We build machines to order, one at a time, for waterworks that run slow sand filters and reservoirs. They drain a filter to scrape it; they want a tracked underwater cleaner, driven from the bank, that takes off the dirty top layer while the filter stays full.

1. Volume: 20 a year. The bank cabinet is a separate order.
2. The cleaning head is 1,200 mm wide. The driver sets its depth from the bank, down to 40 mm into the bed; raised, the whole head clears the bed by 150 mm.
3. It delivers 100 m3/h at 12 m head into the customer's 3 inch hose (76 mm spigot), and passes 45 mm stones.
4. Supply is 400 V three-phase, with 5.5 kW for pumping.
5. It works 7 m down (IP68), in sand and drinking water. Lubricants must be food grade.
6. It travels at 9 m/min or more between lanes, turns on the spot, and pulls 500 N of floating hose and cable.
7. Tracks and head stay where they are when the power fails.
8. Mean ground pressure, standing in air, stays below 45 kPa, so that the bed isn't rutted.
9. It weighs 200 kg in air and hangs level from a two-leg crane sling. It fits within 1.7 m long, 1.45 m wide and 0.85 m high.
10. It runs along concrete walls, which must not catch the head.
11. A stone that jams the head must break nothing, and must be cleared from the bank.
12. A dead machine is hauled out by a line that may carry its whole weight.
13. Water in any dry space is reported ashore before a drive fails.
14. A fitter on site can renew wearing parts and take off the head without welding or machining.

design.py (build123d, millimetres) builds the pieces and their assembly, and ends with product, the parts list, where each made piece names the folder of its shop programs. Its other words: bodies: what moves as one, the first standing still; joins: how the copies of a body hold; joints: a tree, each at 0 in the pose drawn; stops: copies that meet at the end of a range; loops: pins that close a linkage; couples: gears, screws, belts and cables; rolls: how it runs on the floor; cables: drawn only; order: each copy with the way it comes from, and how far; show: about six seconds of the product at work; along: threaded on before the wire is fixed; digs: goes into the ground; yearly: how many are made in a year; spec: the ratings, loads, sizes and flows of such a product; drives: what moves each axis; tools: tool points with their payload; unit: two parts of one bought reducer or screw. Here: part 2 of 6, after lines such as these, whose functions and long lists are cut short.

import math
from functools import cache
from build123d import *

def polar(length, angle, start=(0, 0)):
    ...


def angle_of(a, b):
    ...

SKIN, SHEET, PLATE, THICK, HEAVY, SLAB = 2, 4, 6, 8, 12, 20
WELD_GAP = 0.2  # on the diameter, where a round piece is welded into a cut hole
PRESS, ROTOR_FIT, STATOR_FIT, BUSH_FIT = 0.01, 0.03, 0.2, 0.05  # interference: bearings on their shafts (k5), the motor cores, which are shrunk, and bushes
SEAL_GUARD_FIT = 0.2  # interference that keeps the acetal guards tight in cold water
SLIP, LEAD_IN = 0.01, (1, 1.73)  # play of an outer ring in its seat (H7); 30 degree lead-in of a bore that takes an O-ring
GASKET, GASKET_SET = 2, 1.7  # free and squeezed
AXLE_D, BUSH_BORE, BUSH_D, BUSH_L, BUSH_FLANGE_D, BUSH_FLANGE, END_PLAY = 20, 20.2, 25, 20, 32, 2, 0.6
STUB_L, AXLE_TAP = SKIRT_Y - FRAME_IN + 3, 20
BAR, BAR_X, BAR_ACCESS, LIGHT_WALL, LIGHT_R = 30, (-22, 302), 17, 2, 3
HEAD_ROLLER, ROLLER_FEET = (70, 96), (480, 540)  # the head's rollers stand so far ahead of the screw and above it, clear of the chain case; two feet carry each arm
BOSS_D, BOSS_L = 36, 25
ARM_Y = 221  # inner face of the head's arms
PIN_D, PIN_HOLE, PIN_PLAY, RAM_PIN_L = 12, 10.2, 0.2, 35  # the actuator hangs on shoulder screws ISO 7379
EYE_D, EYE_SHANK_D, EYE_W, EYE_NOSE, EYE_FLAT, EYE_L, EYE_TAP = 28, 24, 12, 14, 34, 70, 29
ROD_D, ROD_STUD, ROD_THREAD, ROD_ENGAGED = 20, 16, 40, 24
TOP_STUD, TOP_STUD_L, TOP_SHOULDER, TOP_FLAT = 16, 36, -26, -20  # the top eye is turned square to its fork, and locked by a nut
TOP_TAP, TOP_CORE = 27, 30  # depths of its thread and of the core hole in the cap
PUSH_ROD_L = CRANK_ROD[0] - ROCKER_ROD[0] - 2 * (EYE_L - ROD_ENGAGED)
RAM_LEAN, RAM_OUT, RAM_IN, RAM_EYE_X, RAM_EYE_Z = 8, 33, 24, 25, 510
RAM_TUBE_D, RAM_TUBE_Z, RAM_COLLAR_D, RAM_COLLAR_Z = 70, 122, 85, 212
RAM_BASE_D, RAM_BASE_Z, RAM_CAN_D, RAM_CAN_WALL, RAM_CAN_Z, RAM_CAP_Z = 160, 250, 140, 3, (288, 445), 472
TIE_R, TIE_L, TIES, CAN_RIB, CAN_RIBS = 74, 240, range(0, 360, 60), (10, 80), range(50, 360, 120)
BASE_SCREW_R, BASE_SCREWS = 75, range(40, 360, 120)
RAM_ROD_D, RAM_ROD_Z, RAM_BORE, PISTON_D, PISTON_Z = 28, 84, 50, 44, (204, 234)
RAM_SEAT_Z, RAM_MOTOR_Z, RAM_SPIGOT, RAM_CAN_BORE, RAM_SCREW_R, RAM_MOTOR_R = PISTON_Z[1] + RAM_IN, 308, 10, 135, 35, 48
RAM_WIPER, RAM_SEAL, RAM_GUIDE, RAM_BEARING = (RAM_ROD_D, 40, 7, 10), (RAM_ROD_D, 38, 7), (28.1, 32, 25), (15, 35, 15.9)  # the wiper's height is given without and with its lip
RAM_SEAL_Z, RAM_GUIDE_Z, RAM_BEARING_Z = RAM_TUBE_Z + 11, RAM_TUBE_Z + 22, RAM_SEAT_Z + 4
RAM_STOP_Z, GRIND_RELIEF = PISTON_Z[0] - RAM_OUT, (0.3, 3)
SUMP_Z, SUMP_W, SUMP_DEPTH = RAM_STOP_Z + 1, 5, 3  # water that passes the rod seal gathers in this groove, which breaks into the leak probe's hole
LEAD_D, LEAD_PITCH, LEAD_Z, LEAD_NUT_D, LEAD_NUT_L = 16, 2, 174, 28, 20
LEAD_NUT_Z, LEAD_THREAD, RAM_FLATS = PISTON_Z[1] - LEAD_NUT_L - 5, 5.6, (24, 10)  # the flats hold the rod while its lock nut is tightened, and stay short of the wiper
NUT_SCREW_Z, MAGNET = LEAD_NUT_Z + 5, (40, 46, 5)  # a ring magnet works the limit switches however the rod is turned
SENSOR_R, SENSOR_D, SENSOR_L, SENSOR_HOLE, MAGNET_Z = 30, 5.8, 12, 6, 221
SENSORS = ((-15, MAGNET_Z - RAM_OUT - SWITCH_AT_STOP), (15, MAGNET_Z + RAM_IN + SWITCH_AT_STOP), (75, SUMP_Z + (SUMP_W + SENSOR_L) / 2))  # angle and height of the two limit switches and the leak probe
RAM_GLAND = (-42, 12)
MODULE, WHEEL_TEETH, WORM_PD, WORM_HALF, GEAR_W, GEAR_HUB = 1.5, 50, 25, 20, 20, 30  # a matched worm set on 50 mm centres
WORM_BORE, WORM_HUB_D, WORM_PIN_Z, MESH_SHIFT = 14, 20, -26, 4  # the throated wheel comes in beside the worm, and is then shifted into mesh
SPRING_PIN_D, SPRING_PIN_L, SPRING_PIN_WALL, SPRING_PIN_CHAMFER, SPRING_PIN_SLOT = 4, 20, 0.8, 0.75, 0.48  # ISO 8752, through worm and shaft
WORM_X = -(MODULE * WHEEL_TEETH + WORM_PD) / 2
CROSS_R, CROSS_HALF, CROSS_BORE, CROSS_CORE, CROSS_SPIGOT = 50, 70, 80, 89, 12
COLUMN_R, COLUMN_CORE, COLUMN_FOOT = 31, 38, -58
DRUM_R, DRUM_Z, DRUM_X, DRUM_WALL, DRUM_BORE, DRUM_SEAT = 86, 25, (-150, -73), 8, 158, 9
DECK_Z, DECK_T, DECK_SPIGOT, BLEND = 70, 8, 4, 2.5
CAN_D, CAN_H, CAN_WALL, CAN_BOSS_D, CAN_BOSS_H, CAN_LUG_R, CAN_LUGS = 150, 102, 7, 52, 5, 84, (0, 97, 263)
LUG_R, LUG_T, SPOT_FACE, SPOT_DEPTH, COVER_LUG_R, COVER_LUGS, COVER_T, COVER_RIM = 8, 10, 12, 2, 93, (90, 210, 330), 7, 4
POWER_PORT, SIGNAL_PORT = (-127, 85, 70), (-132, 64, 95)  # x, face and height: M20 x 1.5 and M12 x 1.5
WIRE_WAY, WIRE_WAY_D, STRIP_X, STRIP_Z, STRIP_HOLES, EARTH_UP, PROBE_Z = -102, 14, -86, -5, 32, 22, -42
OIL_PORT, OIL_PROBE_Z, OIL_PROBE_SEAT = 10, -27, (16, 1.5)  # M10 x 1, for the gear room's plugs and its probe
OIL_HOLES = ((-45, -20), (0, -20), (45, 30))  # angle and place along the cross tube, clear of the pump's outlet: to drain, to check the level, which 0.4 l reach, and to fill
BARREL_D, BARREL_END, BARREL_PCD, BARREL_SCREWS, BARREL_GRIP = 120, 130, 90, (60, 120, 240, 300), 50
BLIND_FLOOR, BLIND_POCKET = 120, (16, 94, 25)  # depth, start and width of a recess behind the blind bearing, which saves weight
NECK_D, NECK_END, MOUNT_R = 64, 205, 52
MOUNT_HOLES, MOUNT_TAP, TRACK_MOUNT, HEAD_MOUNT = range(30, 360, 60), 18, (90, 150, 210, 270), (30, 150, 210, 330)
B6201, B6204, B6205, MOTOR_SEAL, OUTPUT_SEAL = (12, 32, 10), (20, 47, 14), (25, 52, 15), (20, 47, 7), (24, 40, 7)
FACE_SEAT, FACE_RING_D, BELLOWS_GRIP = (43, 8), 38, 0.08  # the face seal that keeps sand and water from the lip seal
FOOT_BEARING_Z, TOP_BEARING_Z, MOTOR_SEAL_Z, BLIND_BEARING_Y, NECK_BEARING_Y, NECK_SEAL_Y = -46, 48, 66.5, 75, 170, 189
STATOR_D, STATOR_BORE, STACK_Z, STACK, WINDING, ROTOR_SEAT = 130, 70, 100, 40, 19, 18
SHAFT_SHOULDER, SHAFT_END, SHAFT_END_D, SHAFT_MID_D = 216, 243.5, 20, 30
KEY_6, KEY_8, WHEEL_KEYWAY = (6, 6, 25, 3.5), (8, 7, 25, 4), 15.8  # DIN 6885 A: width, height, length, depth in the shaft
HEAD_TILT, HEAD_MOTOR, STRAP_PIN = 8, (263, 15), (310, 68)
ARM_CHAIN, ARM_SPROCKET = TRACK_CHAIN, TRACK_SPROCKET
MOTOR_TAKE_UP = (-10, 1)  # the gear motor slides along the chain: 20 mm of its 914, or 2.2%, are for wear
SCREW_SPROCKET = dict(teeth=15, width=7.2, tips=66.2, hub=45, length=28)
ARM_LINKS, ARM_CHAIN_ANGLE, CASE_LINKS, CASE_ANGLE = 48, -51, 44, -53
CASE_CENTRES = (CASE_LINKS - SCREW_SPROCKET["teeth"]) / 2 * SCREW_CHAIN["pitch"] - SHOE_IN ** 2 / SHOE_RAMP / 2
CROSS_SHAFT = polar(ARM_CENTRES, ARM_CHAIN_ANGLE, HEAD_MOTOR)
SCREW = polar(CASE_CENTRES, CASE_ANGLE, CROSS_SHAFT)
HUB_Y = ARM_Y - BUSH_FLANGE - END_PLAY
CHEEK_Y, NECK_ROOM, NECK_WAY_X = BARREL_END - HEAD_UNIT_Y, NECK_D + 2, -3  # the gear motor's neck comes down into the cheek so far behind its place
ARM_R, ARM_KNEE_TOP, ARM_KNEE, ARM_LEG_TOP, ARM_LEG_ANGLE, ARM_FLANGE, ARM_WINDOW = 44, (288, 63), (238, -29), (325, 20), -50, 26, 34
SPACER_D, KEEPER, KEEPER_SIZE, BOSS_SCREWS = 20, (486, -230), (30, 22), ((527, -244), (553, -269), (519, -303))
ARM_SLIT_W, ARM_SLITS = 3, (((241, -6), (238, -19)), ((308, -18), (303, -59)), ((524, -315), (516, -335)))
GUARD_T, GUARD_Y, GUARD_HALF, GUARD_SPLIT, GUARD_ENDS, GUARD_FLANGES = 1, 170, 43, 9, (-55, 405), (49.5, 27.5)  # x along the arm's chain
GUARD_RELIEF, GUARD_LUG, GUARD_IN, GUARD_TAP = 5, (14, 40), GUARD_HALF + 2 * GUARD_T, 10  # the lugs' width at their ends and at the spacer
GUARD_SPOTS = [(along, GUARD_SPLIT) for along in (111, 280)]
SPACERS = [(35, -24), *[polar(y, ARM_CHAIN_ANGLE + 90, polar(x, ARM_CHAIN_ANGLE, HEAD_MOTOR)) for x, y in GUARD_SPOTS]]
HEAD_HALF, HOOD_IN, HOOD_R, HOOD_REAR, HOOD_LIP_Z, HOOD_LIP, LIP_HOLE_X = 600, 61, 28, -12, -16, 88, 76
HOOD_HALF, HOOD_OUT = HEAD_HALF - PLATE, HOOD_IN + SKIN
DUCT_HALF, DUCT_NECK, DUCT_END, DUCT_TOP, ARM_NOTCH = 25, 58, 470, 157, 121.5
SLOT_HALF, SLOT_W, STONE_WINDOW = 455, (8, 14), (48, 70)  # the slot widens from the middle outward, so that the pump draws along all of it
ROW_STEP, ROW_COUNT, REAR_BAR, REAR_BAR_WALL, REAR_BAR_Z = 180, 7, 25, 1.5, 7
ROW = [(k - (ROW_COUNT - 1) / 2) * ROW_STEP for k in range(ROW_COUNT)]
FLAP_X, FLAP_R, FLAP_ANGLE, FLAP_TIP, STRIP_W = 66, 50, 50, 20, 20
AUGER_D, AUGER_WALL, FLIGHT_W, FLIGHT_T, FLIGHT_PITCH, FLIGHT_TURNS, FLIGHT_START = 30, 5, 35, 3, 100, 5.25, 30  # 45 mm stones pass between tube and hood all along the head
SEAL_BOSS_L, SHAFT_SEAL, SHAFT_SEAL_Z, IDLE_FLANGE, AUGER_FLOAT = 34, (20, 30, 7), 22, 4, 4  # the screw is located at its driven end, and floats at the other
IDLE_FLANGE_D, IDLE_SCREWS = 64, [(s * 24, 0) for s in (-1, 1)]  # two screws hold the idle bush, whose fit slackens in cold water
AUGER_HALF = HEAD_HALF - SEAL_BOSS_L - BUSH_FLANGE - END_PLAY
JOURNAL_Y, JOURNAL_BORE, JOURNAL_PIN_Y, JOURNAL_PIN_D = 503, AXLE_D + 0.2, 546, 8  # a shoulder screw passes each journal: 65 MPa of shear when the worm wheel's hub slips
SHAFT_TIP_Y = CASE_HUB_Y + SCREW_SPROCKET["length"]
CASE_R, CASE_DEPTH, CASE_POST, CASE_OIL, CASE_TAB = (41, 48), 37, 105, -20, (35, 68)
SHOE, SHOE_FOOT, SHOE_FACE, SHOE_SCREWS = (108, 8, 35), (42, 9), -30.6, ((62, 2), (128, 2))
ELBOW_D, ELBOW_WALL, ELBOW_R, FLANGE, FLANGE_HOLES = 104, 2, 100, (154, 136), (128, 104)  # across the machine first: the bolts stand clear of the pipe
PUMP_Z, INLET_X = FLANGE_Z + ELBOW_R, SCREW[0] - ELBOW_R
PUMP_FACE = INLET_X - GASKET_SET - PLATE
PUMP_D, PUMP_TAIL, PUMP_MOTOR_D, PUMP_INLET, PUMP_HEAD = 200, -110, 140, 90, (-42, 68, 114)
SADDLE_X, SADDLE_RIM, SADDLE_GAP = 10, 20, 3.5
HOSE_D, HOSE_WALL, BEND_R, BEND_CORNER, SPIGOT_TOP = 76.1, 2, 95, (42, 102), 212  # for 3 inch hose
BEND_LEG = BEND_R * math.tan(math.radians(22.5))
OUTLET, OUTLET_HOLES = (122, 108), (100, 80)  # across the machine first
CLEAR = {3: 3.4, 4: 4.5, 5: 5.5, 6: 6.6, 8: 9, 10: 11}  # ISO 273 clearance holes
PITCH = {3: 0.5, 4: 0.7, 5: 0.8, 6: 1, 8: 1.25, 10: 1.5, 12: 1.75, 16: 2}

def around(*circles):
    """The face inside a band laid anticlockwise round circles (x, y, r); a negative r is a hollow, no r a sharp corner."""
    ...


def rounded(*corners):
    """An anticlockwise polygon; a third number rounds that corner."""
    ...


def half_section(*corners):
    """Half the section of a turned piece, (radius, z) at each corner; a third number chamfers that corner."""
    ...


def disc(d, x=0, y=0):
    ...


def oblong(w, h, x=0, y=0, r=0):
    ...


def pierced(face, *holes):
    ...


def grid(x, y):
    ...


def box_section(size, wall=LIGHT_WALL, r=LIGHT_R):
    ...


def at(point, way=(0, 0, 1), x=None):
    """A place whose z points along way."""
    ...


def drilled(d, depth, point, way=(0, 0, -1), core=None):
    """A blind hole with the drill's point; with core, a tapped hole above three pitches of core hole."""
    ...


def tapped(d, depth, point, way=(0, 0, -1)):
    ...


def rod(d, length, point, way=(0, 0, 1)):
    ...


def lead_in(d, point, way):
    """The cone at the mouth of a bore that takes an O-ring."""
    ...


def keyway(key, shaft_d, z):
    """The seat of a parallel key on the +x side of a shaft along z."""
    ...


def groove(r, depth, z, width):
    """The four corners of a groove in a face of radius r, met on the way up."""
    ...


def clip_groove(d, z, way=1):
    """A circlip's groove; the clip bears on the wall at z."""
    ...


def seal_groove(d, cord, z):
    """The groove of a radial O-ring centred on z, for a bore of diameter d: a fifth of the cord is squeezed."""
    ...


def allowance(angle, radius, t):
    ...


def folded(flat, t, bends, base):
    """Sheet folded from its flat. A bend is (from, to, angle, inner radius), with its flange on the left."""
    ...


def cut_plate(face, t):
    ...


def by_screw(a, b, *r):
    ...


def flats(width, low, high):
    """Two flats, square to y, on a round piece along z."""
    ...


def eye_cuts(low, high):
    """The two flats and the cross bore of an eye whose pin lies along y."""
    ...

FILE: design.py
def make_rod_eye():
    with BuildPart() as eye:
        revolve(half_section((0, -EYE_NOSE), (EYE_D / 2, -EYE_NOSE, 3), (EYE_D / 2, EYE_NOSE), (EYE_SHANK_D / 2, EYE_NOSE + 4), (EYE_SHANK_D / 2, EYE_L, 1), (0, EYE_L)), Axis.Z)
        add([*eye_cuts(-EYE_NOSE - 1, EYE_FLAT), tapped(ROD_STUD, EYE_TAP, (0, 0, EYE_L))], mode=Mode.SUBTRACT)
    return eye.part


def stud(z, way, length, d=ROD_STUD):
    """The corners of a threaded stud with its relief, from its shoulder at z to its tip."""
    neck = round(d / 2 - 0.74 * PITCH[d], 1)
    return (neck, z), (neck, z + 4 * way), (d / 2, z + 4 * way), (d / 2, z + length * way, 1.2), (0, z + length * way)


def make_push_rod():
    body = PUSH_ROD_L / 2 - ROD_THREAD
    with BuildPart() as bar:
        revolve(half_section(*stud(-body, -1, ROD_THREAD)[::-1], (ROD_D / 2, -body, 1), (ROD_D / 2, body, 1), *stud(body, 1, ROD_THREAD)), Axis.Z)
    return bar.part


# ---------------------------------------------------------------- actuator

def make_top_eye():
    with BuildPart() as eye:
        revolve(half_section(*stud(TOP_SHOULDER, -1, TOP_STUD_L, TOP_STUD)[::-1], (EYE_D / 2, TOP_SHOULDER, 1), (EYE_D / 2, EYE_NOSE, 3), (0, EYE_NOSE)), Axis.Z)
        add(eye_cuts(TOP_FLAT, EYE_NOSE + 1), mode=Mode.SUBTRACT)
    return eye.part


def ram_rod_blank(stock=0):
    """The rod as turned; stock is left on the length that is ground and hard chromed."""
    r, (low, high), nut, step, (under, wide) = RAM_ROD_D / 2 + stock, PISTON_Z, LEAD_NUT_Z, MAGNET_Z - MAGNET[2] / 2, GRIND_RELIEF
    with BuildPart() as ram:
        revolve(half_section(*stud(RAM_ROD_Z, -1, RAM_ROD_Z - EYE_L + ROD_ENGAGED)[::-1], (r, RAM_ROD_Z, 1.5 + stock), *groove(r, under + stock, low - wide, wide)[:3], (PISTON_D / 2, low, 0.5), (PISTON_D / 2, step),
                             (MAGNET[0] / 2 - 0.05, step), (MAGNET[0] / 2 - 0.05, high, 0.3), (LEAD_NUT_D / 2, high, 0.6), *clip_groove(LEAD_NUT_D, nut + LEAD_NUT_L)[::-1], (LEAD_NUT_D / 2, nut), (0, nut)), Axis.Z)
        add(drilled(LEAD_D + 1, nut - LEAD_Z + RAM_IN + 4, (0, 0, nut)), mode=Mode.SUBTRACT)  # room for the lead screw
    return ram.part


def make_ram_rod():
    with BuildPart() as ram:
        add(ram_rod_blank())
        add(flats(RAM_FLATS[0], RAM_ROD_Z, RAM_ROD_Z + RAM_FLATS[1]), mode=Mode.SUBTRACT)
        add(rod(6, PISTON_D / 2, (0, 0, NUT_SCREW_Z), (-1, 0, 0)), mode=Mode.SUBTRACT)  # M6, for the screw that keys the nut
    return ram.part


def make_ram_tube():
    """From its mouth inward it holds the wiper, the rod seal and the guide bush."""
    r, collar, land, heel, mouth = RAM_TUBE_D / 2, RAM_COLLAR_D / 2, RAM_ROD_D / 2 + 0.5, RAM_SEAL_Z + RAM_SEAL[2] + 0.5, RAM_TUBE_Z + RAM_WIPER[2]
    with BuildPart() as tube:
        revolve(half_section((RAM_WIPER[1] / 2, RAM_TUBE_Z, 0.8), (r, RAM_TUBE_Z, 1.5), (r, RAM_COLLAR_Z), (collar - 0.03, RAM_COLLAR_Z, 1), *seal_groove(RAM_COLLAR_D, 2, RAM_SEAT_Z - 4), (collar - 0.03, RAM_SEAT_Z, 0.6),
                             (RAM_BORE / 2, RAM_SEAT_Z, 0.5), *groove(RAM_BORE / 2, -SUMP_DEPTH, SUMP_Z, SUMP_W)[::-1], (RAM_BORE / 2, RAM_STOP_Z), (RAM_GUIDE[1] / 2, RAM_STOP_Z, 0.5), (RAM_GUIDE[1] / 2, RAM_GUIDE_Z), (land, RAM_GUIDE_Z),
                             (land, heel), (RAM_SEAL[1] / 2, heel), *clip_groove(RAM_SEAL[1], RAM_SEAL_Z, -1)[::-1], (RAM_SEAL[1] / 2, mouth, 0.3), (RAM_WIPER[1] / 2, mouth)), Axis.Z)
        add([tapped(6, 14, (*polar(RAM_SCREW_R, a), RAM_SEAT_Z)) for a in range(45, 360, 90)], mode=Mode.SUBTRACT)
        add([drilled(SENSOR_HOLE, RAM_SEAT_Z - z + SENSOR_L / 2, (*polar(SENSOR_R, a), RAM_SEAT_Z)) for a, z in SENSORS], mode=Mode.SUBTRACT)
    return tube.part


def make_ram_base():
    r, can, low, (bore, outer, width) = RAM_BASE_D / 2, RAM_CAN_BORE - 0.1, RAM_CAN_Z[0], RAM_BEARING
    top, boss = low + RAM_SPIGOT, RAM_MOTOR_R + 7
    with BuildPart() as base:
        revolve(half_section((RAM_COLLAR_D / 2, RAM_BASE_Z, 1), (r, RAM_BASE_Z, 1.5), *groove(r, 0.6, RAM_BASE_Z + 20, 1.5), (r, low, 0.5), (can / 2 - 0.03, low), *seal_groove(can, 3, low + RAM_SPIGOT / 2 - 0.5), (can / 2 - 0.03, top, 1),
                             (boss, top), (boss, RAM_MOTOR_Z, 0.5), (bore, RAM_MOTOR_Z, 0.5), (bore, RAM_BEARING_Z + width), (outer / 2, RAM_BEARING_Z + width), *clip_groove(outer, RAM_BEARING_Z, -1)[::-1],
                             (outer / 2, RAM_SEAT_Z, 0.5), (RAM_COLLAR_D / 2, RAM_SEAT_Z)), Axis.Z)
        add([rod(CLEAR[6], low - RAM_BASE_Z, (*polar(TIE_R, a), RAM_BASE_Z)) for a in TIES], mode=Mode.SUBTRACT)
        add([tapped(5, 12, (*polar(BASE_SCREW_R, a), low)) for a in BASE_SCREWS], mode=Mode.SUBTRACT)
        for a in range(45, 360, 90):
            add(rod(CLEAR[6], RAM_MOTOR_Z - RAM_SEAT_Z, (*polar(RAM_SCREW_R, a), RAM_SEAT_Z)), mode=Mode.SUBTRACT)
            add([rod(11, 12, (*polar(RAM_SCREW_R, a), RAM_MOTOR_Z), (0, 0, -1)), tapped(5, 12, (*polar(RAM_MOTOR_R, a + 45), RAM_MOTOR_Z))], mode=Mode.SUBTRACT)
        for a, _ in SENSORS:  # ways for the leads of the limit switches and the leak probe
            add(rod(SENSOR_HOLE, RAM_MOTOR_Z - RAM_SEAT_Z, (*polar(SENSOR_R, a), RAM_SEAT_Z)), mode=Mode.SUBTRACT)
            add(drilled(SENSOR_HOLE, boss - SENSOR_R + 1, (*polar(boss + 1, a), RAM_MOTOR_Z - 5), (*polar(-1, a), 0)), mode=Mode.SUBTRACT)
    return base.part


def make_ram_can():
    r, seat, length, deep = RAM_CAN_D / 2, RAM_CAN_BORE / 2, RAM_CAN_Z[1] - RAM_CAN_Z[0], RAM_SPIGOT + 2
    with BuildPart() as can:
        revolve(half_section((seat, 0, 0.8), (r, 0), (r, length), (seat, length, 0.8), (seat, length - deep), (r - RAM_CAN_WALL, length - deep), (r - RAM_CAN_WALL, deep), (seat, deep)), Axis.Z)
    return can.part


def make_can_rib():
    return cut_plate(rounded((0, 0), (CAN_RIB[0], 0), (CAN_RIB[0], 0.6 * CAN_RIB[1], 10), (2, CAN_RIB[1]), (0, CAN_RIB[1])), SHEET)


def make_ram_cap():
    r, can, high = RAM_BASE_D / 2, RAM_CAN_BORE - 0.1, RAM_CAN_Z[1]
    low = high - RAM_SPIGOT
    with BuildPart() as cap:
        revolve(half_section((0, low), (can / 2 - 0.03, low, 1), *seal_groove(can, 3, low + RAM_SPIGOT / 2 + 0.5), (can / 2 - 0.03, high), (r, high, 0.5), (r, RAM_CAP_Z, 2), (0, RAM_CAP_Z)), Axis.Z)
        add([rod(CLEAR[6], RAM_CAP_Z - high, (*polar(TIE_R, a), high)) for a in TIES], mode=Mode.SUBTRACT)
        add([rod(TOP_STUD, TOP_TAP, (RAM_EYE_X, 0, RAM_CAP_Z - TOP_TAP)), drilled(TOP_STUD - PITCH[TOP_STUD], TOP_CORE, (RAM_EYE_X, 0, RAM_CAP_Z))], mode=Mode.SUBTRACT)
        add([rod(20, 12, (*RAM_GLAND, RAM_CAP_Z - 12)), rod(18.5, RAM_CAP_Z - low, (*RAM_GLAND, low))], mode=Mode.SUBTRACT)  # gland M20 x 1.5
    return cap.part


# ---------------------------------------------------------------- gear motor

def drafted(face, half):
    """A side view drawn out to both sides of the parting, with the pattern's draft."""
    with BuildPart() as block:
        extrude(Plane.XZ * face, half, both=True, taper=1.2)
    return block.part


def housing_body(stock=0):
    """The outside of the gear housing; stock is left on the faces that are machined."""
    face, front, top = DRUM_X[0] - stock, DRUM_X[1], DECK_Z + DECK_SPIGOT + stock
    back, (low_y, low_z) = face - (0.5 if stock else 2.5), polar(COVER_LUG_R, COVER_LUGS[2], (0, DRUM_Z))

    def pad(end, z, half):
        return rounded((back, z - half), (end, z - half, 4), (end, z + half, 4), (back, z + half))

    pads = [(pad(DRUM_X[0] + 24, low_z, LUG_R + 2), low_y + LUG_R), (oblong(DRUM_X[0] + 22 - back, 4 * LUG_R, (DRUM_X[0] + 22 + back) / 2, DRUM_Z + COVER_LUG_R - LUG_R, 3), LUG_R),
            *[(pad(x + half, z, half), y + stock) for (x, y, z), half in ((POWER_PORT, 17), (SIGNAL_PORT, 12))]]
    with BuildPart() as body:
        add(rod(2 * DRUM_R, front - back, (back, 0, DRUM_Z), (1, 0, 0)))
        add(drafted(oblong(front - back, 3 * DRUM_R, (front + back) / 2, DRUM_Z), DRUM_R + 1), mode=Mode.INTERSECT)
        fillet([edge for edge in body.edges() if edge.bounding_box().min.X > front - 4], 4)
        for outline, half in pads[:-1]:
            add(drafted(outline, half))
            fillet([edge for edge in body.edges(Select.NEW) if edge.bounding_box().max.X > back + 4], BLEND)
        add(drafted(*pads[-1]))
        add(rod(2 * COLUMN_R, DECK_Z - COLUMN_FOOT - 8, (WORM_X, 0, COLUMN_FOOT + 4)))
        add(Solid.make_cone(COLUMN_R - 12, COLUMN_R, 4, Plane((WORM_X, 0, COLUMN_FOOT))))
        add(drafted(disc(2 * CROSS_R + 3), CROSS_HALF + stock))
        deck = drafted(oblong(2 * CAN_D, top - DECK_Z + DECK_T + 3, WORM_X, (top + DECK_Z - DECK_T + 1) / 2), CAN_D / 2 + 1)
        web = rounded((CROSS_R / 2, 30), (WORM_X + CAN_LUG_R + LUG_R + 1, 20, 2), (WORM_X + CAN_LUG_R + LUG_R + 1, DECK_Z + 4, 2), (CROSS_R / 2 - 12, DECK_Z + 4, 2))
        for solid, below in ((deck & rod(CAN_D, 5 * DECK_T, (WORM_X, 0, DECK_Z - 2 * DECK_T)), DECK_Z - 4), (drafted(web, LUG_R), CROSS_R + 5)):
            add(solid)
            fillet([edge for edge in body.edges(Select.NEW) if edge.bounding_box().max.Z < below], BLEND)
        side_x, side_y = polar(CAN_LUG_R, CAN_LUGS[1], (WORM_X, 0))
        add(drafted(oblong(2 * LUG_R + 5, 26, side_x, DECK_Z - 8, 4), side_y + LUG_R))
    return body.part


def housing_rooms(stock=0, prints=0):
    """The terminal room, and the gear room with the can's pocket above it; a funnel leads the foot bearing to its seat."""
    room_r, floor, face = DRUM_R - DRUM_WALL - 1, DRUM_X[1] - DRUM_WALL, DRUM_X[0] - 5 - prints
    with BuildPart() as drum:
        add(rod(2 * room_r, floor - face, (face, 0, DRUM_Z), (1, 0, 0)))
        fillet(drum.edges().group_by(Axis.X)[-1], BLEND)
        add(rod(CAN_D + 4 + 2 * CAN_WALL, CAN_H, (WORM_X, 0, DECK_Z - DECK_T)), mode=Mode.SUBTRACT)
        add(Solid.make_box(10, 2 * STRIP_HOLES + 16, 20, Plane((STRIP_X - stock, -STRIP_HOLES - 8, STRIP_Z - 10))), mode=Mode.SUBTRACT)
        extrude(Plane.YZ.offset(STRIP_X - stock) * around((STRIP_HOLES, STRIP_Z, 7), (STRIP_HOLES, STRIP_Z + EARTH_UP, 7)), 10, (1, 0, 0), mode=Mode.SUBTRACT)
    with BuildPart() as gears:
        end, seat = CROSS_HALF + 5 + prints, CROSS_HALF - CROSS_SPIGOT - 2
        add(Solid.revolve(half_section((0, -end), (CROSS_BORE / 2 - 2, -end), (CROSS_BORE / 2 - 2, -seat), (CROSS_CORE / 2, 7 - seat), (CROSS_CORE / 2, seat - 7), (CROSS_BORE / 2 - 2, seat), (CROSS_BORE / 2 - 2, end), (0, end)), 360, Axis.Z).moved(at((0, 0, 0), (0, 1, 0))))
        pocket, top = DECK_Z + DECK_SPIGOT + stock, DRUM_Z + COVER_LUG_R + LUG_R + 4 + prints
        add(Solid.revolve(half_section((0, FOOT_BEARING_Z + 2), (B6201[1] / 2 - 3, FOOT_BEARING_Z + 2), (B6201[1] / 2 - 3, FOOT_BEARING_Z + 6), (COLUMN_CORE / 2, FOOT_BEARING_Z + 17), (COLUMN_CORE / 2, pocket), (CAN_D / 2 + 2, pocket), (CAN_D / 2 + 2, top), (0, top)),
                          360, Axis.Z).moved(Location((WORM_X, 0, 0))))
    return drum.part, gears.part


def deck_face():
    """The machined seat of the motor can, round its spigot."""
    lugs = [around((*polar(CAN_D / 2 - 10, a), LUG_R + 6), (*polar(CAN_LUG_R + 4, a), LUG_R + 6)) for a in CAN_LUGS]
    return pierced(disc(CAN_D + 4).fuse(*lugs).clean().faces()[0], disc(STATOR_D - 0.06))


OIL_PROBE = at((DRUM_X[1] - DRUM_WALL + OIL_PROBE_SEAT[1], 0, OIL_PROBE_Z), (-1, 0, 0))
OIL_PLUGS = [Location((0, y, 0), (0, 90 - a, 0)) * Location((0, 0, CROSS_R + 1.5)) for a, y in OIL_HOLES]


def make_gear_housing():
    top, clip, foot = DECK_Z + DECK_SPIGOT, TOP_BEARING_Z + B6204[2], (B6201[1] + SLIP) / 2
    with BuildPart() as housing:
        add(housing_body())
        add(list(housing_rooms()), mode=Mode.SUBTRACT)
        add(rod(3 * DRUM_R, 10, (DRUM_X[0], 0, DRUM_Z), (-1, 0, 0)), mode=Mode.SUBTRACT)
        add([rod(DRUM_BORE, DRUM_SEAT + 1, (DRUM_X[0], 0, DRUM_Z), (1, 0, 0)), lead_in(DRUM_BORE, (DRUM_X[0], 0, DRUM_Z), (1, 0, 0))], mode=Mode.SUBTRACT)
        extrude(deck_face().moved(Location((WORM_X, 0, DECK_Z))), CAN_H, (0, 0, 1), mode=Mode.SUBTRACT)
        seats = half_section((0, FOOT_BEARING_Z - 1), (foot, FOOT_BEARING_Z - 1), (foot, TOP_BEARING_Z), (B6204[1] / 2, TOP_BEARING_Z), *clip_groove(B6204[1], clip), (B6204[1] / 2, top - 0.8), (B6204[1] / 2 + 0.8, top), (0, top))
        add(Solid.revolve(seats, 360, Axis.Z).moved(Location((WORM_X, 0, 0))), mode=Mode.SUBTRACT)
        add(rod(WIRE_WAY_D, 20, (WIRE_WAY, 0, top), (0, 0, -1)), mode=Mode.SUBTRACT)
        add([tapped(6, 12, (*polar(CAN_LUG_R, a, (WORM_X, 0)), DECK_Z)) for a in CAN_LUGS], mode=Mode.SUBTRACT)
        add([tapped(6, 13, (DRUM_X[0], *polar(COVER_LUG_R, a, (0, DRUM_Z))), (1, 0, 0)) for a in COVER_LUGS], mode=Mode.SUBTRACT)
        add(tapped(5, 6.5, (STRIP_X, STRIP_HOLES, STRIP_Z + EARTH_UP), (1, 0, 0)), mode=Mode.SUBTRACT)  # for the earth screw
        add([rod(OIL_PROBE_SEAT[0], 5, (0, 0, 0)).moved(OIL_PROBE), *[rod(OIL_PORT, 15, (0, 0, 1), (0, 0, -1)).moved(spot) for spot in (OIL_PROBE, *OIL_PLUGS)]], mode=Mode.SUBTRACT)
        for s in (-1, 1):
            add(lead_in(CROSS_BORE, (0, s * CROSS_HALF, 0), (0, -s, 0)), mode=Mode.SUBTRACT)
            add([rod(CROSS_BORE, CROSS_SPIGOT + 6, (0, s * CROSS_HALF, 0), (0, -s, 0)), tapped(3, 7, (STRIP_X, s * STRIP_HOLES, STRIP_Z), (1, 0, 0))], mode=Mode.SUBTRACT)
            add([tapped(5, 12, (x, s * CROSS_HALF, z), (0, -s, 0)) for x, z in (polar(BARREL_PCD / 2, a) for a in BARREL_SCREWS)], mode=Mode.SUBTRACT)
            for (x, y, z), d, depth in ((POWER_PORT, 20, 34), (SIGNAL_PORT, 12, 40)):
                add([rod(d, 12, (x, s * y, z), (0, -s, 0)), drilled(d - 1.5, depth, (x, s * y, z), (0, -s, 0))], mode=Mode.SUBTRACT)
    return housing.part


def lugged(r, lug_r, angles):
    """A disc with screw lugs."""
    return disc(2 * r).fuse(*[around((*polar(r - 12, a), LUG_R), (*polar(lug_r, a), LUG_R)) for a in angles]).clean().faces()[0]


def can_body(stock=0):
    r, lean = CAN_D / 2, math.tan(math.radians(1.2))
    with BuildPart() as body:
        revolve(Plane.XZ * rounded((0, -stock), (r + stock * lean, -stock), (r - CAN_H * lean, CAN_H, 4), (CAN_BOSS_D / 2 + 1, CAN_H, BLEND), (CAN_BOSS_D / 2, CAN_H + CAN_BOSS_H, 2), (0, CAN_H + CAN_BOSS_H)), Axis.Z)
        for a in CAN_LUGS:
            extrude(around((*polar(r - 12, a), LUG_R + stock * lean), (*polar(CAN_LUG_R, a), LUG_R + stock * lean)).moved(Location((0, 0, -stock))), LUG_T + SPOT_DEPTH + stock, (0, 0, 1), taper=1.2)
            fillet([edge for edge in body.edges(Select.NEW) if edge.bounding_box().max.Z > 1], BLEND)
    return body.part


def make_motor_can():
    """Its mouth centres on the gear housing. The stator hangs in the narrower seat above it, and is shrunk in at 150 C."""
    r, shoulder, roof = STATOR_D / 2, STACK_Z + STACK - DECK_Z, CAN_H - CAN_WALL
    seat, start = r - STATOR_FIT / 2, shoulder - STACK
    with BuildPart() as can:
        add(can_body())
        revolve(half_section((0, 0), (r + 2.8, 0), (r + 2.8, 1.6), (r, 1.6), (r, start - 1), (seat, start), (seat, shoulder), (r - 2.5, shoulder), (r - 3.3, roof - 3), (r - 6.3, roof), (0, roof)), Axis.Z, mode=Mode.SUBTRACT)
        add([rod(d, LUG_T, (*polar(CAN_LUG_R, a), z)) for a in CAN_LUGS for d, z in ((CLEAR[6], 0), (SPOT_FACE, LUG_T))], mode=Mode.SUBTRACT)
    return can.part


def cover_body():
    """The drum's cover above its joint face: rim, three ribs and three lugs."""
    top, dish = COVER_T + COVER_RIM, DRUM_R - 7
    with BuildPart() as body:
        extrude(lugged(DRUM_R, COVER_LUG_R, COVER_LUGS), top, (0, 0, 1), taper=1.2)
        revolve(Plane.XZ * rounded((0, COVER_T), (dish - 2, COVER_T, BLEND), (dish, top), (0, top)), Axis.Z, mode=Mode.SUBTRACT)
        for a in COVER_LUGS:
            extrude(oblong(dish + 2, 7, dish / 2).moved(Location((0, 0, COVER_T), (0, 0, a))), COVER_RIM - 0.5, (0, 0, 1), taper=20)
    return body.part


def make_drum_cover():
    r = DRUM_BORE / 2 - 0.03
    with BuildPart() as cover:
        add(cover_body())
        revolve(half_section((r - 9, 0), (r - 8.5, -DRUM_SEAT), (r, -DRUM_SEAT, 1), *seal_groove(DRUM_BORE, 3, -DRUM_SEAT / 2), (r, 0)), Axis.Z)
        add([rod(CLEAR[6], COVER_T + COVER_RIM, (*polar(COVER_LUG_R, a), 0)) for a in COVER_LUGS], mode=Mode.SUBTRACT)
    return cover.part


def barrel_outside():
    start, r = CROSS_HALF - CROSS_SPIGOT, CROSS_BORE / 2 - 0.03
    return (r, start, 1), *seal_groove(CROSS_BORE, 2.5, start + CROSS_SPIGOT / 2), (r, CROSS_HALF), (BARREL_D / 2, CROSS_HALF, 3), (BARREL_D / 2, BARREL_END, 2)


def barrel_holes():
    spots = [polar(BARREL_PCD / 2, a) for a in BARREL_SCREWS]
    return [rod(d, BARREL_END - z, (*spot, z)) for spot in spots for d, z in ((CLEAR[5], CROSS_HALF), (10, CROSS_HALF + BARREL_GRIP))]


def make_output_barrel():
    start, seat, end, face = CROSS_HALF - CROSS_SPIGOT, (B6205[1] + SLIP) / 2, NECK_BEARING_Y + B6205[2], NECK_END - FACE_SEAT[1]
    with BuildPart() as barrel:
        revolve(half_section(*barrel_outside(), (NECK_D / 2, BARREL_END), (NECK_D / 2, NECK_END, 2), (FACE_SEAT[0] / 2, NECK_END, 0.8), (FACE_SEAT[0] / 2, face), (OUTPUT_SEAL[1] / 2, face, 0.5), (OUTPUT_SEAL[1] / 2, NECK_SEAL_Y),
                             (18, NECK_SEAL_Y), (18, end), (seat, end), (seat, NECK_BEARING_Y - 3), (seat + 1, NECK_BEARING_Y - 5), (seat + 1, BARREL_END - 8), (32, BARREL_END - 14), (32, start, 0.5)), Axis.Z)
        add([*barrel_holes(), *[tapped(8, MOUNT_TAP, (*polar(MOUNT_R, a), BARREL_END)) for a in MOUNT_HOLES]], mode=Mode.SUBTRACT)
    return barrel.part


def make_blind_barrel():
    start, seat, end, (deep, begin, wide) = CROSS_HALF - CROSS_SPIGOT, (B6204[1] + SLIP) / 2, BLIND_BEARING_Y + B6204[2], BLIND_POCKET
    with BuildPart() as barrel:
        revolve(half_section(*barrel_outside(), (0, BARREL_END), (0, BLIND_FLOOR), (20, BLIND_FLOOR), *groove(20, -deep, begin, wide)[::-1],
                             (20, end + 0.2), (seat, end + 0.2), (seat, BLIND_BEARING_Y - 2, 0.8), (32, BLIND_BEARING_Y - 2), (32, start, 0.5)), Axis.Z)
        add(barrel_holes(), mode=Mode.SUBTRACT)
    return barrel.part


def worm_blank(stock=0):
    """The worm shaft before it is cross-drilled; stock is left on the ground seats."""
    clip, step = TOP_BEARING_Z + B6204[2], FOOT_BEARING_Z + B6201[2]
    foot, worm, seat, rotor = (d / 2 + stock for d in (B6201[0] + PRESS, WORM_BORE - SLIP, B6204[0] + PRESS, ROTOR_SEAT + ROTOR_FIT))
    a, b, c, d = clip_groove(B6204[0], clip)
    with BuildPart() as shaft:
        revolve(half_section((0, FOOT_BEARING_Z), (foot, FOOT_BEARING_Z, 0.8 + stock), (foot, step), (worm, step, 0.3 + stock), (worm, WORM_HALF), (13, WORM_HALF, 0.5), (13, TOP_BEARING_Z), (seat, TOP_BEARING_Z),
                             (seat, a[1]), b, c, (seat, d[1]), (seat, STACK_Z, 0.4 + stock), (rotor, STACK_Z), (rotor, STACK_Z + STACK + 2, 1 + stock), (0, STACK_Z + STACK + 2)), Axis.Z)
    return shaft.part


def worm_pin_hole():
    return rod(SPRING_PIN_D, 2 * WORM_HUB_D, (0, -WORM_HUB_D, WORM_PIN_Z), (0, 1, 0))


def make_worm_shaft():
    with BuildPart() as shaft:
        add(worm_blank())
        add(worm_pin_hole(), mode=Mode.SUBTRACT)
    return shaft.part


def make_output_shaft():
    blind, seat, hub, end = (B6204[0] + PRESS) / 2, (B6205[0] + PRESS) / 2, B6205[0] / 2 - 0.01, SHAFT_END_D / 2 - 0.01
    track, seat_end = OUTPUT_SEAL[0] / 2, NECK_BEARING_Y + B6205[2]  # the neck bearing passes clear over the seals' track
    start, (a, b, c, d) = -BLIND_BEARING_Y - B6204[2], clip_groove(B6205[0], -GEAR_HUB / 2, -1)
    with BuildPart() as shaft:
        revolve(half_section((0, start), (blind, start, 1), (blind, -BLIND_BEARING_Y), (hub, -BLIND_BEARING_Y, 0.5), (hub, a[1]), b, c, (hub, d[1]), (hub, GEAR_HUB / 2), (SHAFT_MID_D / 2, GEAR_HUB / 2), (SHAFT_MID_D / 2, NECK_BEARING_Y),
                             (seat, NECK_BEARING_Y), (seat, seat_end), (track, seat_end + 1.5), (track, SHAFT_SHOULDER, 0.5), (end, SHAFT_SHOULDER), (end, SHAFT_END, 0.8), (0, SHAFT_END)), Axis.Z)
        add([keyway(KEY_8, B6205[0], 0), keyway(KEY_6, SHAFT_END_D, (SHAFT_SHOULDER + SHAFT_END) / 2), tapped(8, AXLE_TAP, (0, 0, SHAFT_END))], mode=Mode.SUBTRACT)
    return shaft.part


# ---------------------------------------------------------------- head

def motor_slot(width, spot=(0, 0), angle=ARM_CHAIN_ANGLE):
    """Room for a round that slides with the screw's gear motor."""
    return around(*[(*polar(along, angle, spot), width / 2) for along in MOTOR_TAKE_UP])

def arm_flat():
    """The right arm in the flat, its two flanges and a point of its web."""
    zone, corner, wall = allowance(90, SHEET, SHEET), HOOD_IN - HOOD_R, DUCT_HALF + SKIN + 0.1
    rise = math.degrees(math.atan2(ARM_KNEE_TOP[1], ARM_KNEE_TOP[0]) - math.asin(ARM_R / math.hypot(*ARM_KNEE_TOP)))
    neck = polar((SCREW[0] - wall - ARM_LEG_TOP[0]) / math.cos(math.radians(ARM_LEG_ANGLE)), ARM_LEG_ANGLE, ARM_LEG_TOP)
    web = around((0, 0, ARM_R), ARM_KNEE, by_screw(-HOOD_OUT, corner), by_screw(0, corner), by_screw(HOOD_OUT, corner), by_screw(50, 88, 47), neck, ARM_LEG_TOP, (*STRAP_PIN, 16), ARM_KNEE_TOP)
    tabs, bends = [], []
    for start, angle, length in ((polar(-243, rise, ARM_KNEE_TOP), rise, 232), (polar(8, ARM_LEG_ANGLE, ARM_LEG_TOP), ARM_LEG_ANGLE, 180)):
        tabs.append(rounded((0, -5), (length, -5), (length, ARM_FLANGE, 3), (0, ARM_FLANGE, 3)).moved(Location((*start, 0), (0, 0, angle))))
        line = polar(zone / 2 + 1, angle + 90, start)
        bends.append((line, polar(length, angle, line), -90, SHEET))
    hood = oblong(2 * HOOD_OUT + 0.1, 2 * HOOD_OUT + 0.1, *SCREW, HOOD_R + SKIN + 0.05)
    holes = [disc(BOSS_D + WELD_GAP), disc(BOSS_D + WELD_GAP, *CROSS_SHAFT), motor_slot(ARM_WINDOW, HEAD_MOTOR), disc(PIN_HOLE, *STRAP_PIN), disc(12, *by_screw(80, 92)), disc(CLEAR[6], *KEEPER), *[disc(CLEAR[8], *spot) for spot in SPACERS]]
    holes += [*[disc(5, *spot) for spot in BOSS_SCREWS], *[around(*[(*end, ARM_SLIT_W / 2) for end in slit]) for slit in ARM_SLITS]]
    return pierced(web.fuse(*tabs).clean().faces()[0], hood, oblong(2 * wall, 2 * ARM_NOTCH, *SCREW), *holes), SHEET, bends, (ARM_KNEE[0] / 2, 0)


@cache
def make_right_arm():
    with BuildPart() as arm:
        add(folded(*arm_flat()))
    return arm.part


def make_left_arm():
    with BuildPart() as arm:
        add(mirror(make_right_arm(), Plane.YZ, mode=Mode.PRIVATE))
    return arm.part


def make_keeper():
    return cut_plate(pierced(oblong(*KEEPER_SIZE, r=2), disc(CLEAR[6])), THICK)


def cheek_edge():
    bulkhead = PUMP_FACE + PLATE
    return (SADDLE_X, -2), (SADDLE_X, -58), (240, -88, 60), (430, PUMP_Z - 68, 20), (bulkhead, PUMP_Z - 68), (bulkhead, PUMP_Z + 10)


def cheek_holes():
    return [around((372, -118, 26), (425, -152, 24)), *[disc(SPACER_D + WELD_GAP, *spot) for spot in SPACERS]]


def make_motor_cheek():
    x, z = HEAD_MOTOR
    face = rounded(*cheek_edge(), (x + 66, z - 30, 30), (x + 62, z + 50, 20), (x - 68, z + 54, 20), (x - 76, -2, 20))
    neck = [motor_slot(NECK_ROOM, HEAD_MOTOR), around(*[(x + NECK_WAY_X, z + up, NECK_ROOM / 2) for up in (MESH_SHIFT, BARREL_D)])]
    slots = [motor_slot(CLEAR[8], polar(MOUNT_R, a, HEAD_MOTOR)) for a in HEAD_MOUNT]  # these tension the arm's chain
    return cut_plate(pierced(face, *neck, around((75, -34, 12), (135, -38, 16)), *slots, *cheek_holes()), THICK)


def make_plain_cheek():
    top = HEAD_MOTOR[1] - BARREL_D / 2 + 4
    return cut_plate(pierced(rounded(*cheek_edge(), (372, top, 30), (180, top, 30), (120, -2, 30)), motor_slot(BARREL_D + 6, HEAD_MOTOR), *cheek_holes()), SHEET)


def flange_holes():
    return [disc(CLEAR[8], *spot) for spot in grid(*FLANGE_HOLES)]


def make_bulkhead():
    side, half = FLANGE[0] / 2, FLANGE[1] / 2
    face = rounded((-CHEEK_Y, -half), (CHEEK_Y, -half), (CHEEK_Y, 10), (side, half, 12), (-side, half, 12), (-CHEEK_Y, 10))
    return cut_plate(pierced(face, disc(ELBOW_D - 2 * ELBOW_WALL), *flange_holes()), PLATE)


def make_saddle():
    r, top = PUMP_D / 2 + SADDLE_GAP, -2 - PUMP_Z
    out = r + SADDLE_RIM
    return cut_plate(around((0, 0, out), (out - 4, top - 4, 4), (r + 2, top - 2, 2), (0, 0, -r), (-r - 2, top - 2, 2), (4 - out, top - 4, 4)), PLATE)


def make_spacer():
    length = ARM_Y - CHEEK_Y
    with BuildPart() as spacer:
        revolve(half_section((0, 0), (SPACER_D / 2, 0, 1), (SPACER_D / 2, length, 0.5), (0, length)), Axis.Z)
        add(tapped(8, AXLE_TAP, (0, 0, length)), mode=Mode.SUBTRACT)
    return spacer.part


def guard_flat(s):
    """The lower (s = -1) or upper half of the guard that closes the right arm to a box round its chain."""
    (start, end), (deep, low), seam, zone = GUARD_ENDS, GUARD_FLANGES, GUARD_SPLIT + s * 0.25, allowance(90, GUARD_T, GUARD_T)
    shoulder = (start + (GUARD_HALF - seam) / math.tan(math.radians(-ARM_CHAIN_ANGLE)), GUARD_HALF)
    corners = [(end, seam), (end, GUARD_HALF), shoulder, (start, seam)] if s > 0 else [(start, seam), (start, -GUARD_HALF), (end, -GUARD_HALF), (end, seam)]
    tabs, bends = [], []
    for p, q, height in zip(corners, corners[1:], (deep, deep, low if s > 0 else deep)):
        angle, length = angle_of(q, p), math.dist(p, q) - 2 * GUARD_RELIEF
        foot = polar(GUARD_RELIEF, angle, q)
        tabs.append(rounded((0, -1), (length, -1), (length, height, 3), (0, height, 3)).moved(Location((*foot, 0), (0, 0, angle))))
        line = polar(zone / 2 + 1, angle + 90, foot)
        bends.append((line, polar(length, angle, line), 90, GUARD_T))
    holes = [motor_slot(NECK_ROOM, angle=0), *[disc(SPACER_D + 1.5, *spot) for spot in GUARD_SPOTS]]
    return pierced(rounded(*corners).fuse(*tabs).clean().faces()[0], *holes), GUARD_T, bends, (end / 2, seam + s * GUARD_HALF / 2)


GUARD_LUG_Z = 2 * GUARD_T  # clear of the guards' bends
GUARD_SCREW_Z = GUARD_LUG_Z + THICK / 2


def guard_half(s):
    with BuildPart() as guard:
        add(folded(*guard_flat(s)))
        add([rod(CLEAR[4], 3 * GUARD_T, (x, s * (GUARD_IN - GUARD_T), GUARD_SCREW_Z), (0, s, 0)) for x, _ in GUARD_SPOTS], mode=Mode.SUBTRACT)
    return guard.part


def make_lower_guard():
    return guard_half(-1)


def make_upper_guard():
    return guard_half(1)


def lug_face():
    end, hub = GUARD_LUG[0] / 2, GUARD_LUG[1] / 2
    face = rounded((-end, -GUARD_IN, 1), (end, -GUARD_IN, 1), (hub, GUARD_SPLIT, 20), (end, GUARD_IN, 1), (-end, GUARD_IN, 1), (-hub, GUARD_SPLIT, 20))
    return pierced(face, disc(SPACER_D + WELD_GAP, 0, GUARD_SPLIT))


def make_guard_lug():
    """Reaches under both runs of the chain to the guards' flanges."""
    with BuildPart() as lug:
        extrude(lug_face(), THICK, (0, 0, 1))
        add([tapped(4, GUARD_TAP, (0, s * GUARD_IN, THICK / 2), (0, -s, 0)) for s in (-1, 1)], mode=Mode.SUBTRACT)
    return lug.part


def hood_flat():
    """The hood in the flat: x runs across it from the middle of its top."""
    corner, roll, kink = HOOD_IN - HOOD_R, allowance(90, HOOD_R, SKIN), allowance(90, SKIN, SKIN)
    drop = corner + roll + corner - HOOD_LIP_Z - SKIN
    lip = drop + kink - HOOD_OUT - SKIN
    face = rounded((HOOD_REAR - 2 * corner - roll, -HOOD_HALF), (lip + HOOD_LIP, -HOOD_HALF), (lip + HOOD_LIP, HOOD_HALF), (HOOD_REAR - 2 * corner - roll, HOOD_HALF))
    (near, end), (x, y) = (w / 2 for w in SLOT_W), (w / 2 for w in STONE_WINDOW)
    half = [(x, -y, 5), (x, y, 5), (near, y, 3), (end, SLOT_HALF, 5), (-end, SLOT_HALF, 5), (-near, y, 3)]
    slot = rounded(*half, *[(-a, -b, r) for a, b, r in half])
    bends = [((x, s * HOOD_HALF), (x, -s * HOOD_HALF), angle, r) for x, s, angle, r in ((drop + kink / 2, 1, 90, SKIN), (corner + roll / 2, 1, -90, HOOD_R), (-corner - roll / 2, -1, -90, HOOD_R))]
    return pierced(face, slot, *[disc(CLEAR[5], lip + LIP_HOLE_X, y) for y in ROW]), SKIN, bends, (0, HOOD_HALF - 20)


def make_hood():
    with BuildPart() as hood:
        add(folded(*hood_flat()))
    return hood.part


def make_roller_foot():
    """Stands on the hood, and holds a front roller's arm from below and behind."""
    (x, z), half, flat = HEAD_ROLLER, BAR / 2, HOOD_IN - HOOD_R
    face = rounded((-flat, HOOD_OUT), (flat, HOOD_OUT), (x + 12, z - half - 6, 2), (x + 12, z - half), (x - half, z - half), (x - half, z + 9), (x - half - 8, z + 9, 4), (-flat, HOOD_OUT + 7, 3))
    return cut_plate(face, SHEET)


def make_duct_wall():
    return cut_plate(rounded((-DUCT_END, HOOD_OUT), (DUCT_END, HOOD_OUT), (DUCT_END, HOOD_OUT + 3), (DUCT_NECK, DUCT_TOP), (-DUCT_NECK, DUCT_TOP), (-DUCT_END, HOOD_OUT + 3)), SKIN)


ROOF_ANGLE = math.degrees(math.atan2(DUCT_TOP - HOOD_OUT - SKIN, DUCT_END - DUCT_NECK))
ROOF_L = (DUCT_TOP - HOOD_OUT - SKIN * math.cos(math.radians(ROOF_ANGLE))) / math.sin(math.radians(ROOF_ANGLE))


def make_duct_roof():
    return cut_plate(oblong(ROOF_L, 2 * DUCT_HALF, ROOF_L / 2), SKIN)


def make_duct_flange():
    return cut_plate(pierced(oblong(*FLANGE, r=8), oblong(ELBOW_D - 2 * ELBOW_WALL, 2 * DUCT_HALF - 2, r=12), *flange_holes()), PLATE)


def make_elbow_flange():
    return cut_plate(pierced(oblong(*FLANGE, r=16), disc(ELBOW_D + 1), *flange_holes()), PLATE)


def make_elbow_gasket():
    return cut_plate(pierced(oblong(FLANGE[0] - 2, FLANGE[1] - 2, r=16), disc(ELBOW_D - 2 * ELBOW_WALL), *flange_holes()), GASKET)


def outlet_face(bore, less=0):
    return pierced(oblong(OUTLET[0] - less, OUTLET[1] - less, r=12), disc(bore), *[disc(CLEAR[8], *spot) for spot in grid(*OUTLET_HOLES)])


def make_outlet_flange():
    return cut_plate(outlet_face(HOSE_D - 2 * HOSE_WALL), THICK)


def make_outlet_gasket():
    return cut_plate(outlet_face(HOSE_D - 2 * HOSE_WALL, 2), GASKET)


def make_spigot():
    """Mates with 3 inch hose."""
    r, length = HOSE_D / 2, SPIGOT_TOP - BEND_CORNER[1] - BEND_LEG
    barbs = [corner for z in (14, 42) for corner in groove(r + 0.9, 0.9, z, 22)]
    with BuildPart() as spigot:
        revolve(half_section((r - 3, 0), (r, 0), (r, 8), (r + 0.9, 9), *barbs, (r + 0.9, length - 3), (r - 1, length), (r - 3, length)), Axis.Z)
    return spigot.part


def end_plate_rim():
    corner = HOOD_IN - HOOD_R
    return (-HOOD_OUT + 4, HOOD_REAR, 6), (0, 0, CASE_R[1] + 2), (HOOD_OUT - 4, HOOD_LIP_Z + 2, 6), (corner, corner, HOOD_R + SKIN + 3)


def make_drive_end_plate():
    """It is the chain case's back, and reaches beyond the gasket all round."""
    shaft = polar(-CASE_CENTRES, CASE_ANGLE)
    face = around(*end_plate_rim(), (*CASE_TAB, 11), (20, 104, -30), (*shaft, CASE_R[0] + 2))
    screws = [CASE_TAB, *[polar(y, CASE_ANGLE + 90, polar(x, CASE_ANGLE, shaft)) for x, y in ((CASE_POST, 0), *SHOE_SCREWS)]]
    return cut_plate(pierced(face, disc(BOSS_D + WELD_GAP), disc(BOSS_D + WELD_GAP, *shaft), *[disc(6, *spot) for spot in screws]), PLATE)


def make_idle_end_plate():
    corner = HOOD_IN - HOOD_R
    return cut_plate(pierced(around(*end_plate_rim(), (-corner, corner, HOOD_R + SKIN + 3)), disc(BOSS_D + WELD_GAP), *[disc(5, *spot) for spot in IDLE_SCREWS]), PLATE)  # M5


def seal_boss(stock=0):
    """Its z runs inward from the end plate's outer face: a bush, then a lip seal and its guard. Stock is left in the bore that is reamed after welding."""
    bore, seat = BUSH_D / 2 - stock, SHAFT_SEAL[1] / 2
    with BuildPart() as boss:
        revolve(half_section((bore, 0, 0.6 + stock), (BOSS_D / 2, 0, 0.5), (BOSS_D / 2, SEAL_BOSS_L, 0.5), (seat, SEAL_BOSS_L, 0.8), (seat, SHAFT_SEAL_Z), (bore, SHAFT_SEAL_Z)), Axis.Z)
    return boss.part


def make_seal_boss():
    return seal_boss()


def make_seal_guard():
    """Keeps grit and weed from a lip seal, and takes the screw's thrust. Its bore closes by its interference as it is pressed in."""
    r, bore, deep = (SHAFT_SEAL[1] + SEAL_GUARD_FIT) / 2, (AXLE_D + SEAL_GUARD_FIT) / 2 + 0.2, SHAFT_SEAL_Z + SHAFT_SEAL[2] + 0.5 - SEAL_BOSS_L
    with BuildPart() as guard:
        revolve(half_section((bore, deep, 0.5), (r, deep, 0.5), (r, 0), (BOSS_D / 2, 0), (BOSS_D / 2, BUSH_FLANGE, 0.3), (bore, BUSH_FLANGE, 0.5)), Axis.Z)
    return guard.part


def make_idle_bush():
    """Closed at its outer end."""
    r = BUSH_D / 2 + 0.03
    with BuildPart() as bush:
        revolve(half_section((BUSH_BORE / 2, -BUSH_L, 0.5), (r, -BUSH_L, 0.8), (r, 0), (IDLE_FLANGE_D / 2, 0), (IDLE_FLANGE_D / 2, IDLE_FLANGE, 0.5), (0, IDLE_FLANGE), (0, 0), (BUSH_BORE / 2, 0)), Axis.Z)
        add([rod(CLEAR[5], IDLE_FLANGE, (*spot, 0)) for spot in IDLE_SCREWS], mode=Mode.SUBTRACT)
    return bush.part


def make_rear_bar():
    with BuildPart() as bar:
        extrude(box_section(REAR_BAR, REAR_BAR_WALL), HOOD_HALF - 4, both=True)
        add([rod(CLEAR[5], REAR_BAR, (0, -REAR_BAR / 2, y), (0, 1, 0)) for y in ROW], mode=Mode.SUBTRACT)
    return bar.part


def flap_flat():
    roll, half = allowance(FLAP_ANGLE, FLAP_R, SHEET), HOOD_HALF - 2
    tip = HOOD_LIP + roll + FLAP_TIP
    face = pierced(oblong(tip - FLAP_X, 2 * half, (tip + FLAP_X) / 2), *[disc(CLEAR[5], LIP_HOLE_X, y) for y in ROW])
    return face, SHEET, [((HOOD_LIP + roll / 2, half), (HOOD_LIP + roll / 2, -half), -FLAP_ANGLE, FLAP_R)], (LIP_HOLE_X, ROW_STEP / 2)


def make_flap():
    with BuildPart() as flap:
        add(folded(*flap_flat()))
    return flap.part


def make_flap_strip():
    return cut_plate(pierced(oblong(STRIP_W, 2 * HOOD_HALF - 8, r=2), *[disc(CLEAR[5], 0, y) for y in ROW]), SKIN)


AUGER_ENDS = (AUGER_FLOAT - AUGER_HALF, AUGER_HALF)


def make_auger_tube():
    """At each end a shoulder screw passes both walls and the journal, in reamed holes."""
    low, high = AUGER_ENDS
    with BuildPart() as tube:
        extrude(pierced(disc(AUGER_D), disc(AUGER_D - 2 * AUGER_WALL)).moved(Location((0, 0, low))), high - low, (0, 0, 1))
        for s in (-1, 1):
            add([rod(JOURNAL_BORE, AUGER_HALF, (0, 0, s * (JOURNAL_Y - 3)), (0, 0, s)), rod(JOURNAL_PIN_D, AUGER_D, (-AUGER_D / 2, 0, s * JOURNAL_PIN_Y), (1, 0, 0))], mode=Mode.SUBTRACT)
    return tube.part


FLIGHT_R = (AUGER_D + FLIGHT_W) / 2 + 0.1


def flight(left):
    path = Edge.make_helix(FLIGHT_PITCH, FLIGHT_PITCH * FLIGHT_TURNS, FLIGHT_R, lefthand=left)
    with BuildPart() as coil:
        sweep(oblong(FLIGHT_W, FLIGHT_T).moved(at(path @ 0, tuple(path % 0))), path, is_frenet=True)
    return coil.part


def make_right_hand_flight():
    return flight(False)


def make_left_hand_flight():
    return flight(True)


def journal(end):
    """A stub shaft whose z is its distance from the head's middle."""
    with BuildPart() as shaft:
        revolve(half_section((0, JOURNAL_Y), (AXLE_D / 2, JOURNAL_Y, 1), (AXLE_D / 2, end, 1), (0, end)), Axis.Z)
        add(rod(JOURNAL_PIN_D, AXLE_D, (-AXLE_D / 2, 0, JOURNAL_PIN_Y), (1, 0, 0)), mode=Mode.SUBTRACT)
    return shaft.part


def make_idle_journal():
    end = HEAD_HALF - AUGER_FLOAT
    with BuildPart() as shaft:
        add(journal(end))
        add(tapped(8, AXLE_TAP, (0, 0, end)), mode=Mode.SUBTRACT)  # for a puller
    return shaft.part


KEY_Y = (HUB_Y - ARM_SPROCKET["length"] / 2, SHAFT_TIP_Y - SCREW_SPROCKET["length"] / 2)


def make_drive_journal():
    with BuildPart() as shaft:
        add(journal(SHAFT_TIP_Y))
        add(keyway(KEY_6, AXLE_D, KEY_Y[1]), mode=Mode.SUBTRACT)
    return shaft.part


def make_cross_shaft():
    start = HUB_Y - ARM_SPROCKET["length"]
    with BuildPart() as shaft:
        revolve(half_section((0, start), (AXLE_D / 2, start, 1), (AXLE_D / 2, SHAFT_TIP_Y, 1), (0, SHAFT_TIP_Y)), Axis.Z)
        add([keyway(KEY_6, AXLE_D, y) for y in KEY_Y], mode=Mode.SUBTRACT)
    return shaft.part


CASE_SPREAD = math.degrees(math.asin((CASE_R[1] - CASE_R[0]) / CASE_CENTRES))
CASE_SIDE = CASE_CENTRES * math.cos(math.radians(CASE_SPREAD))
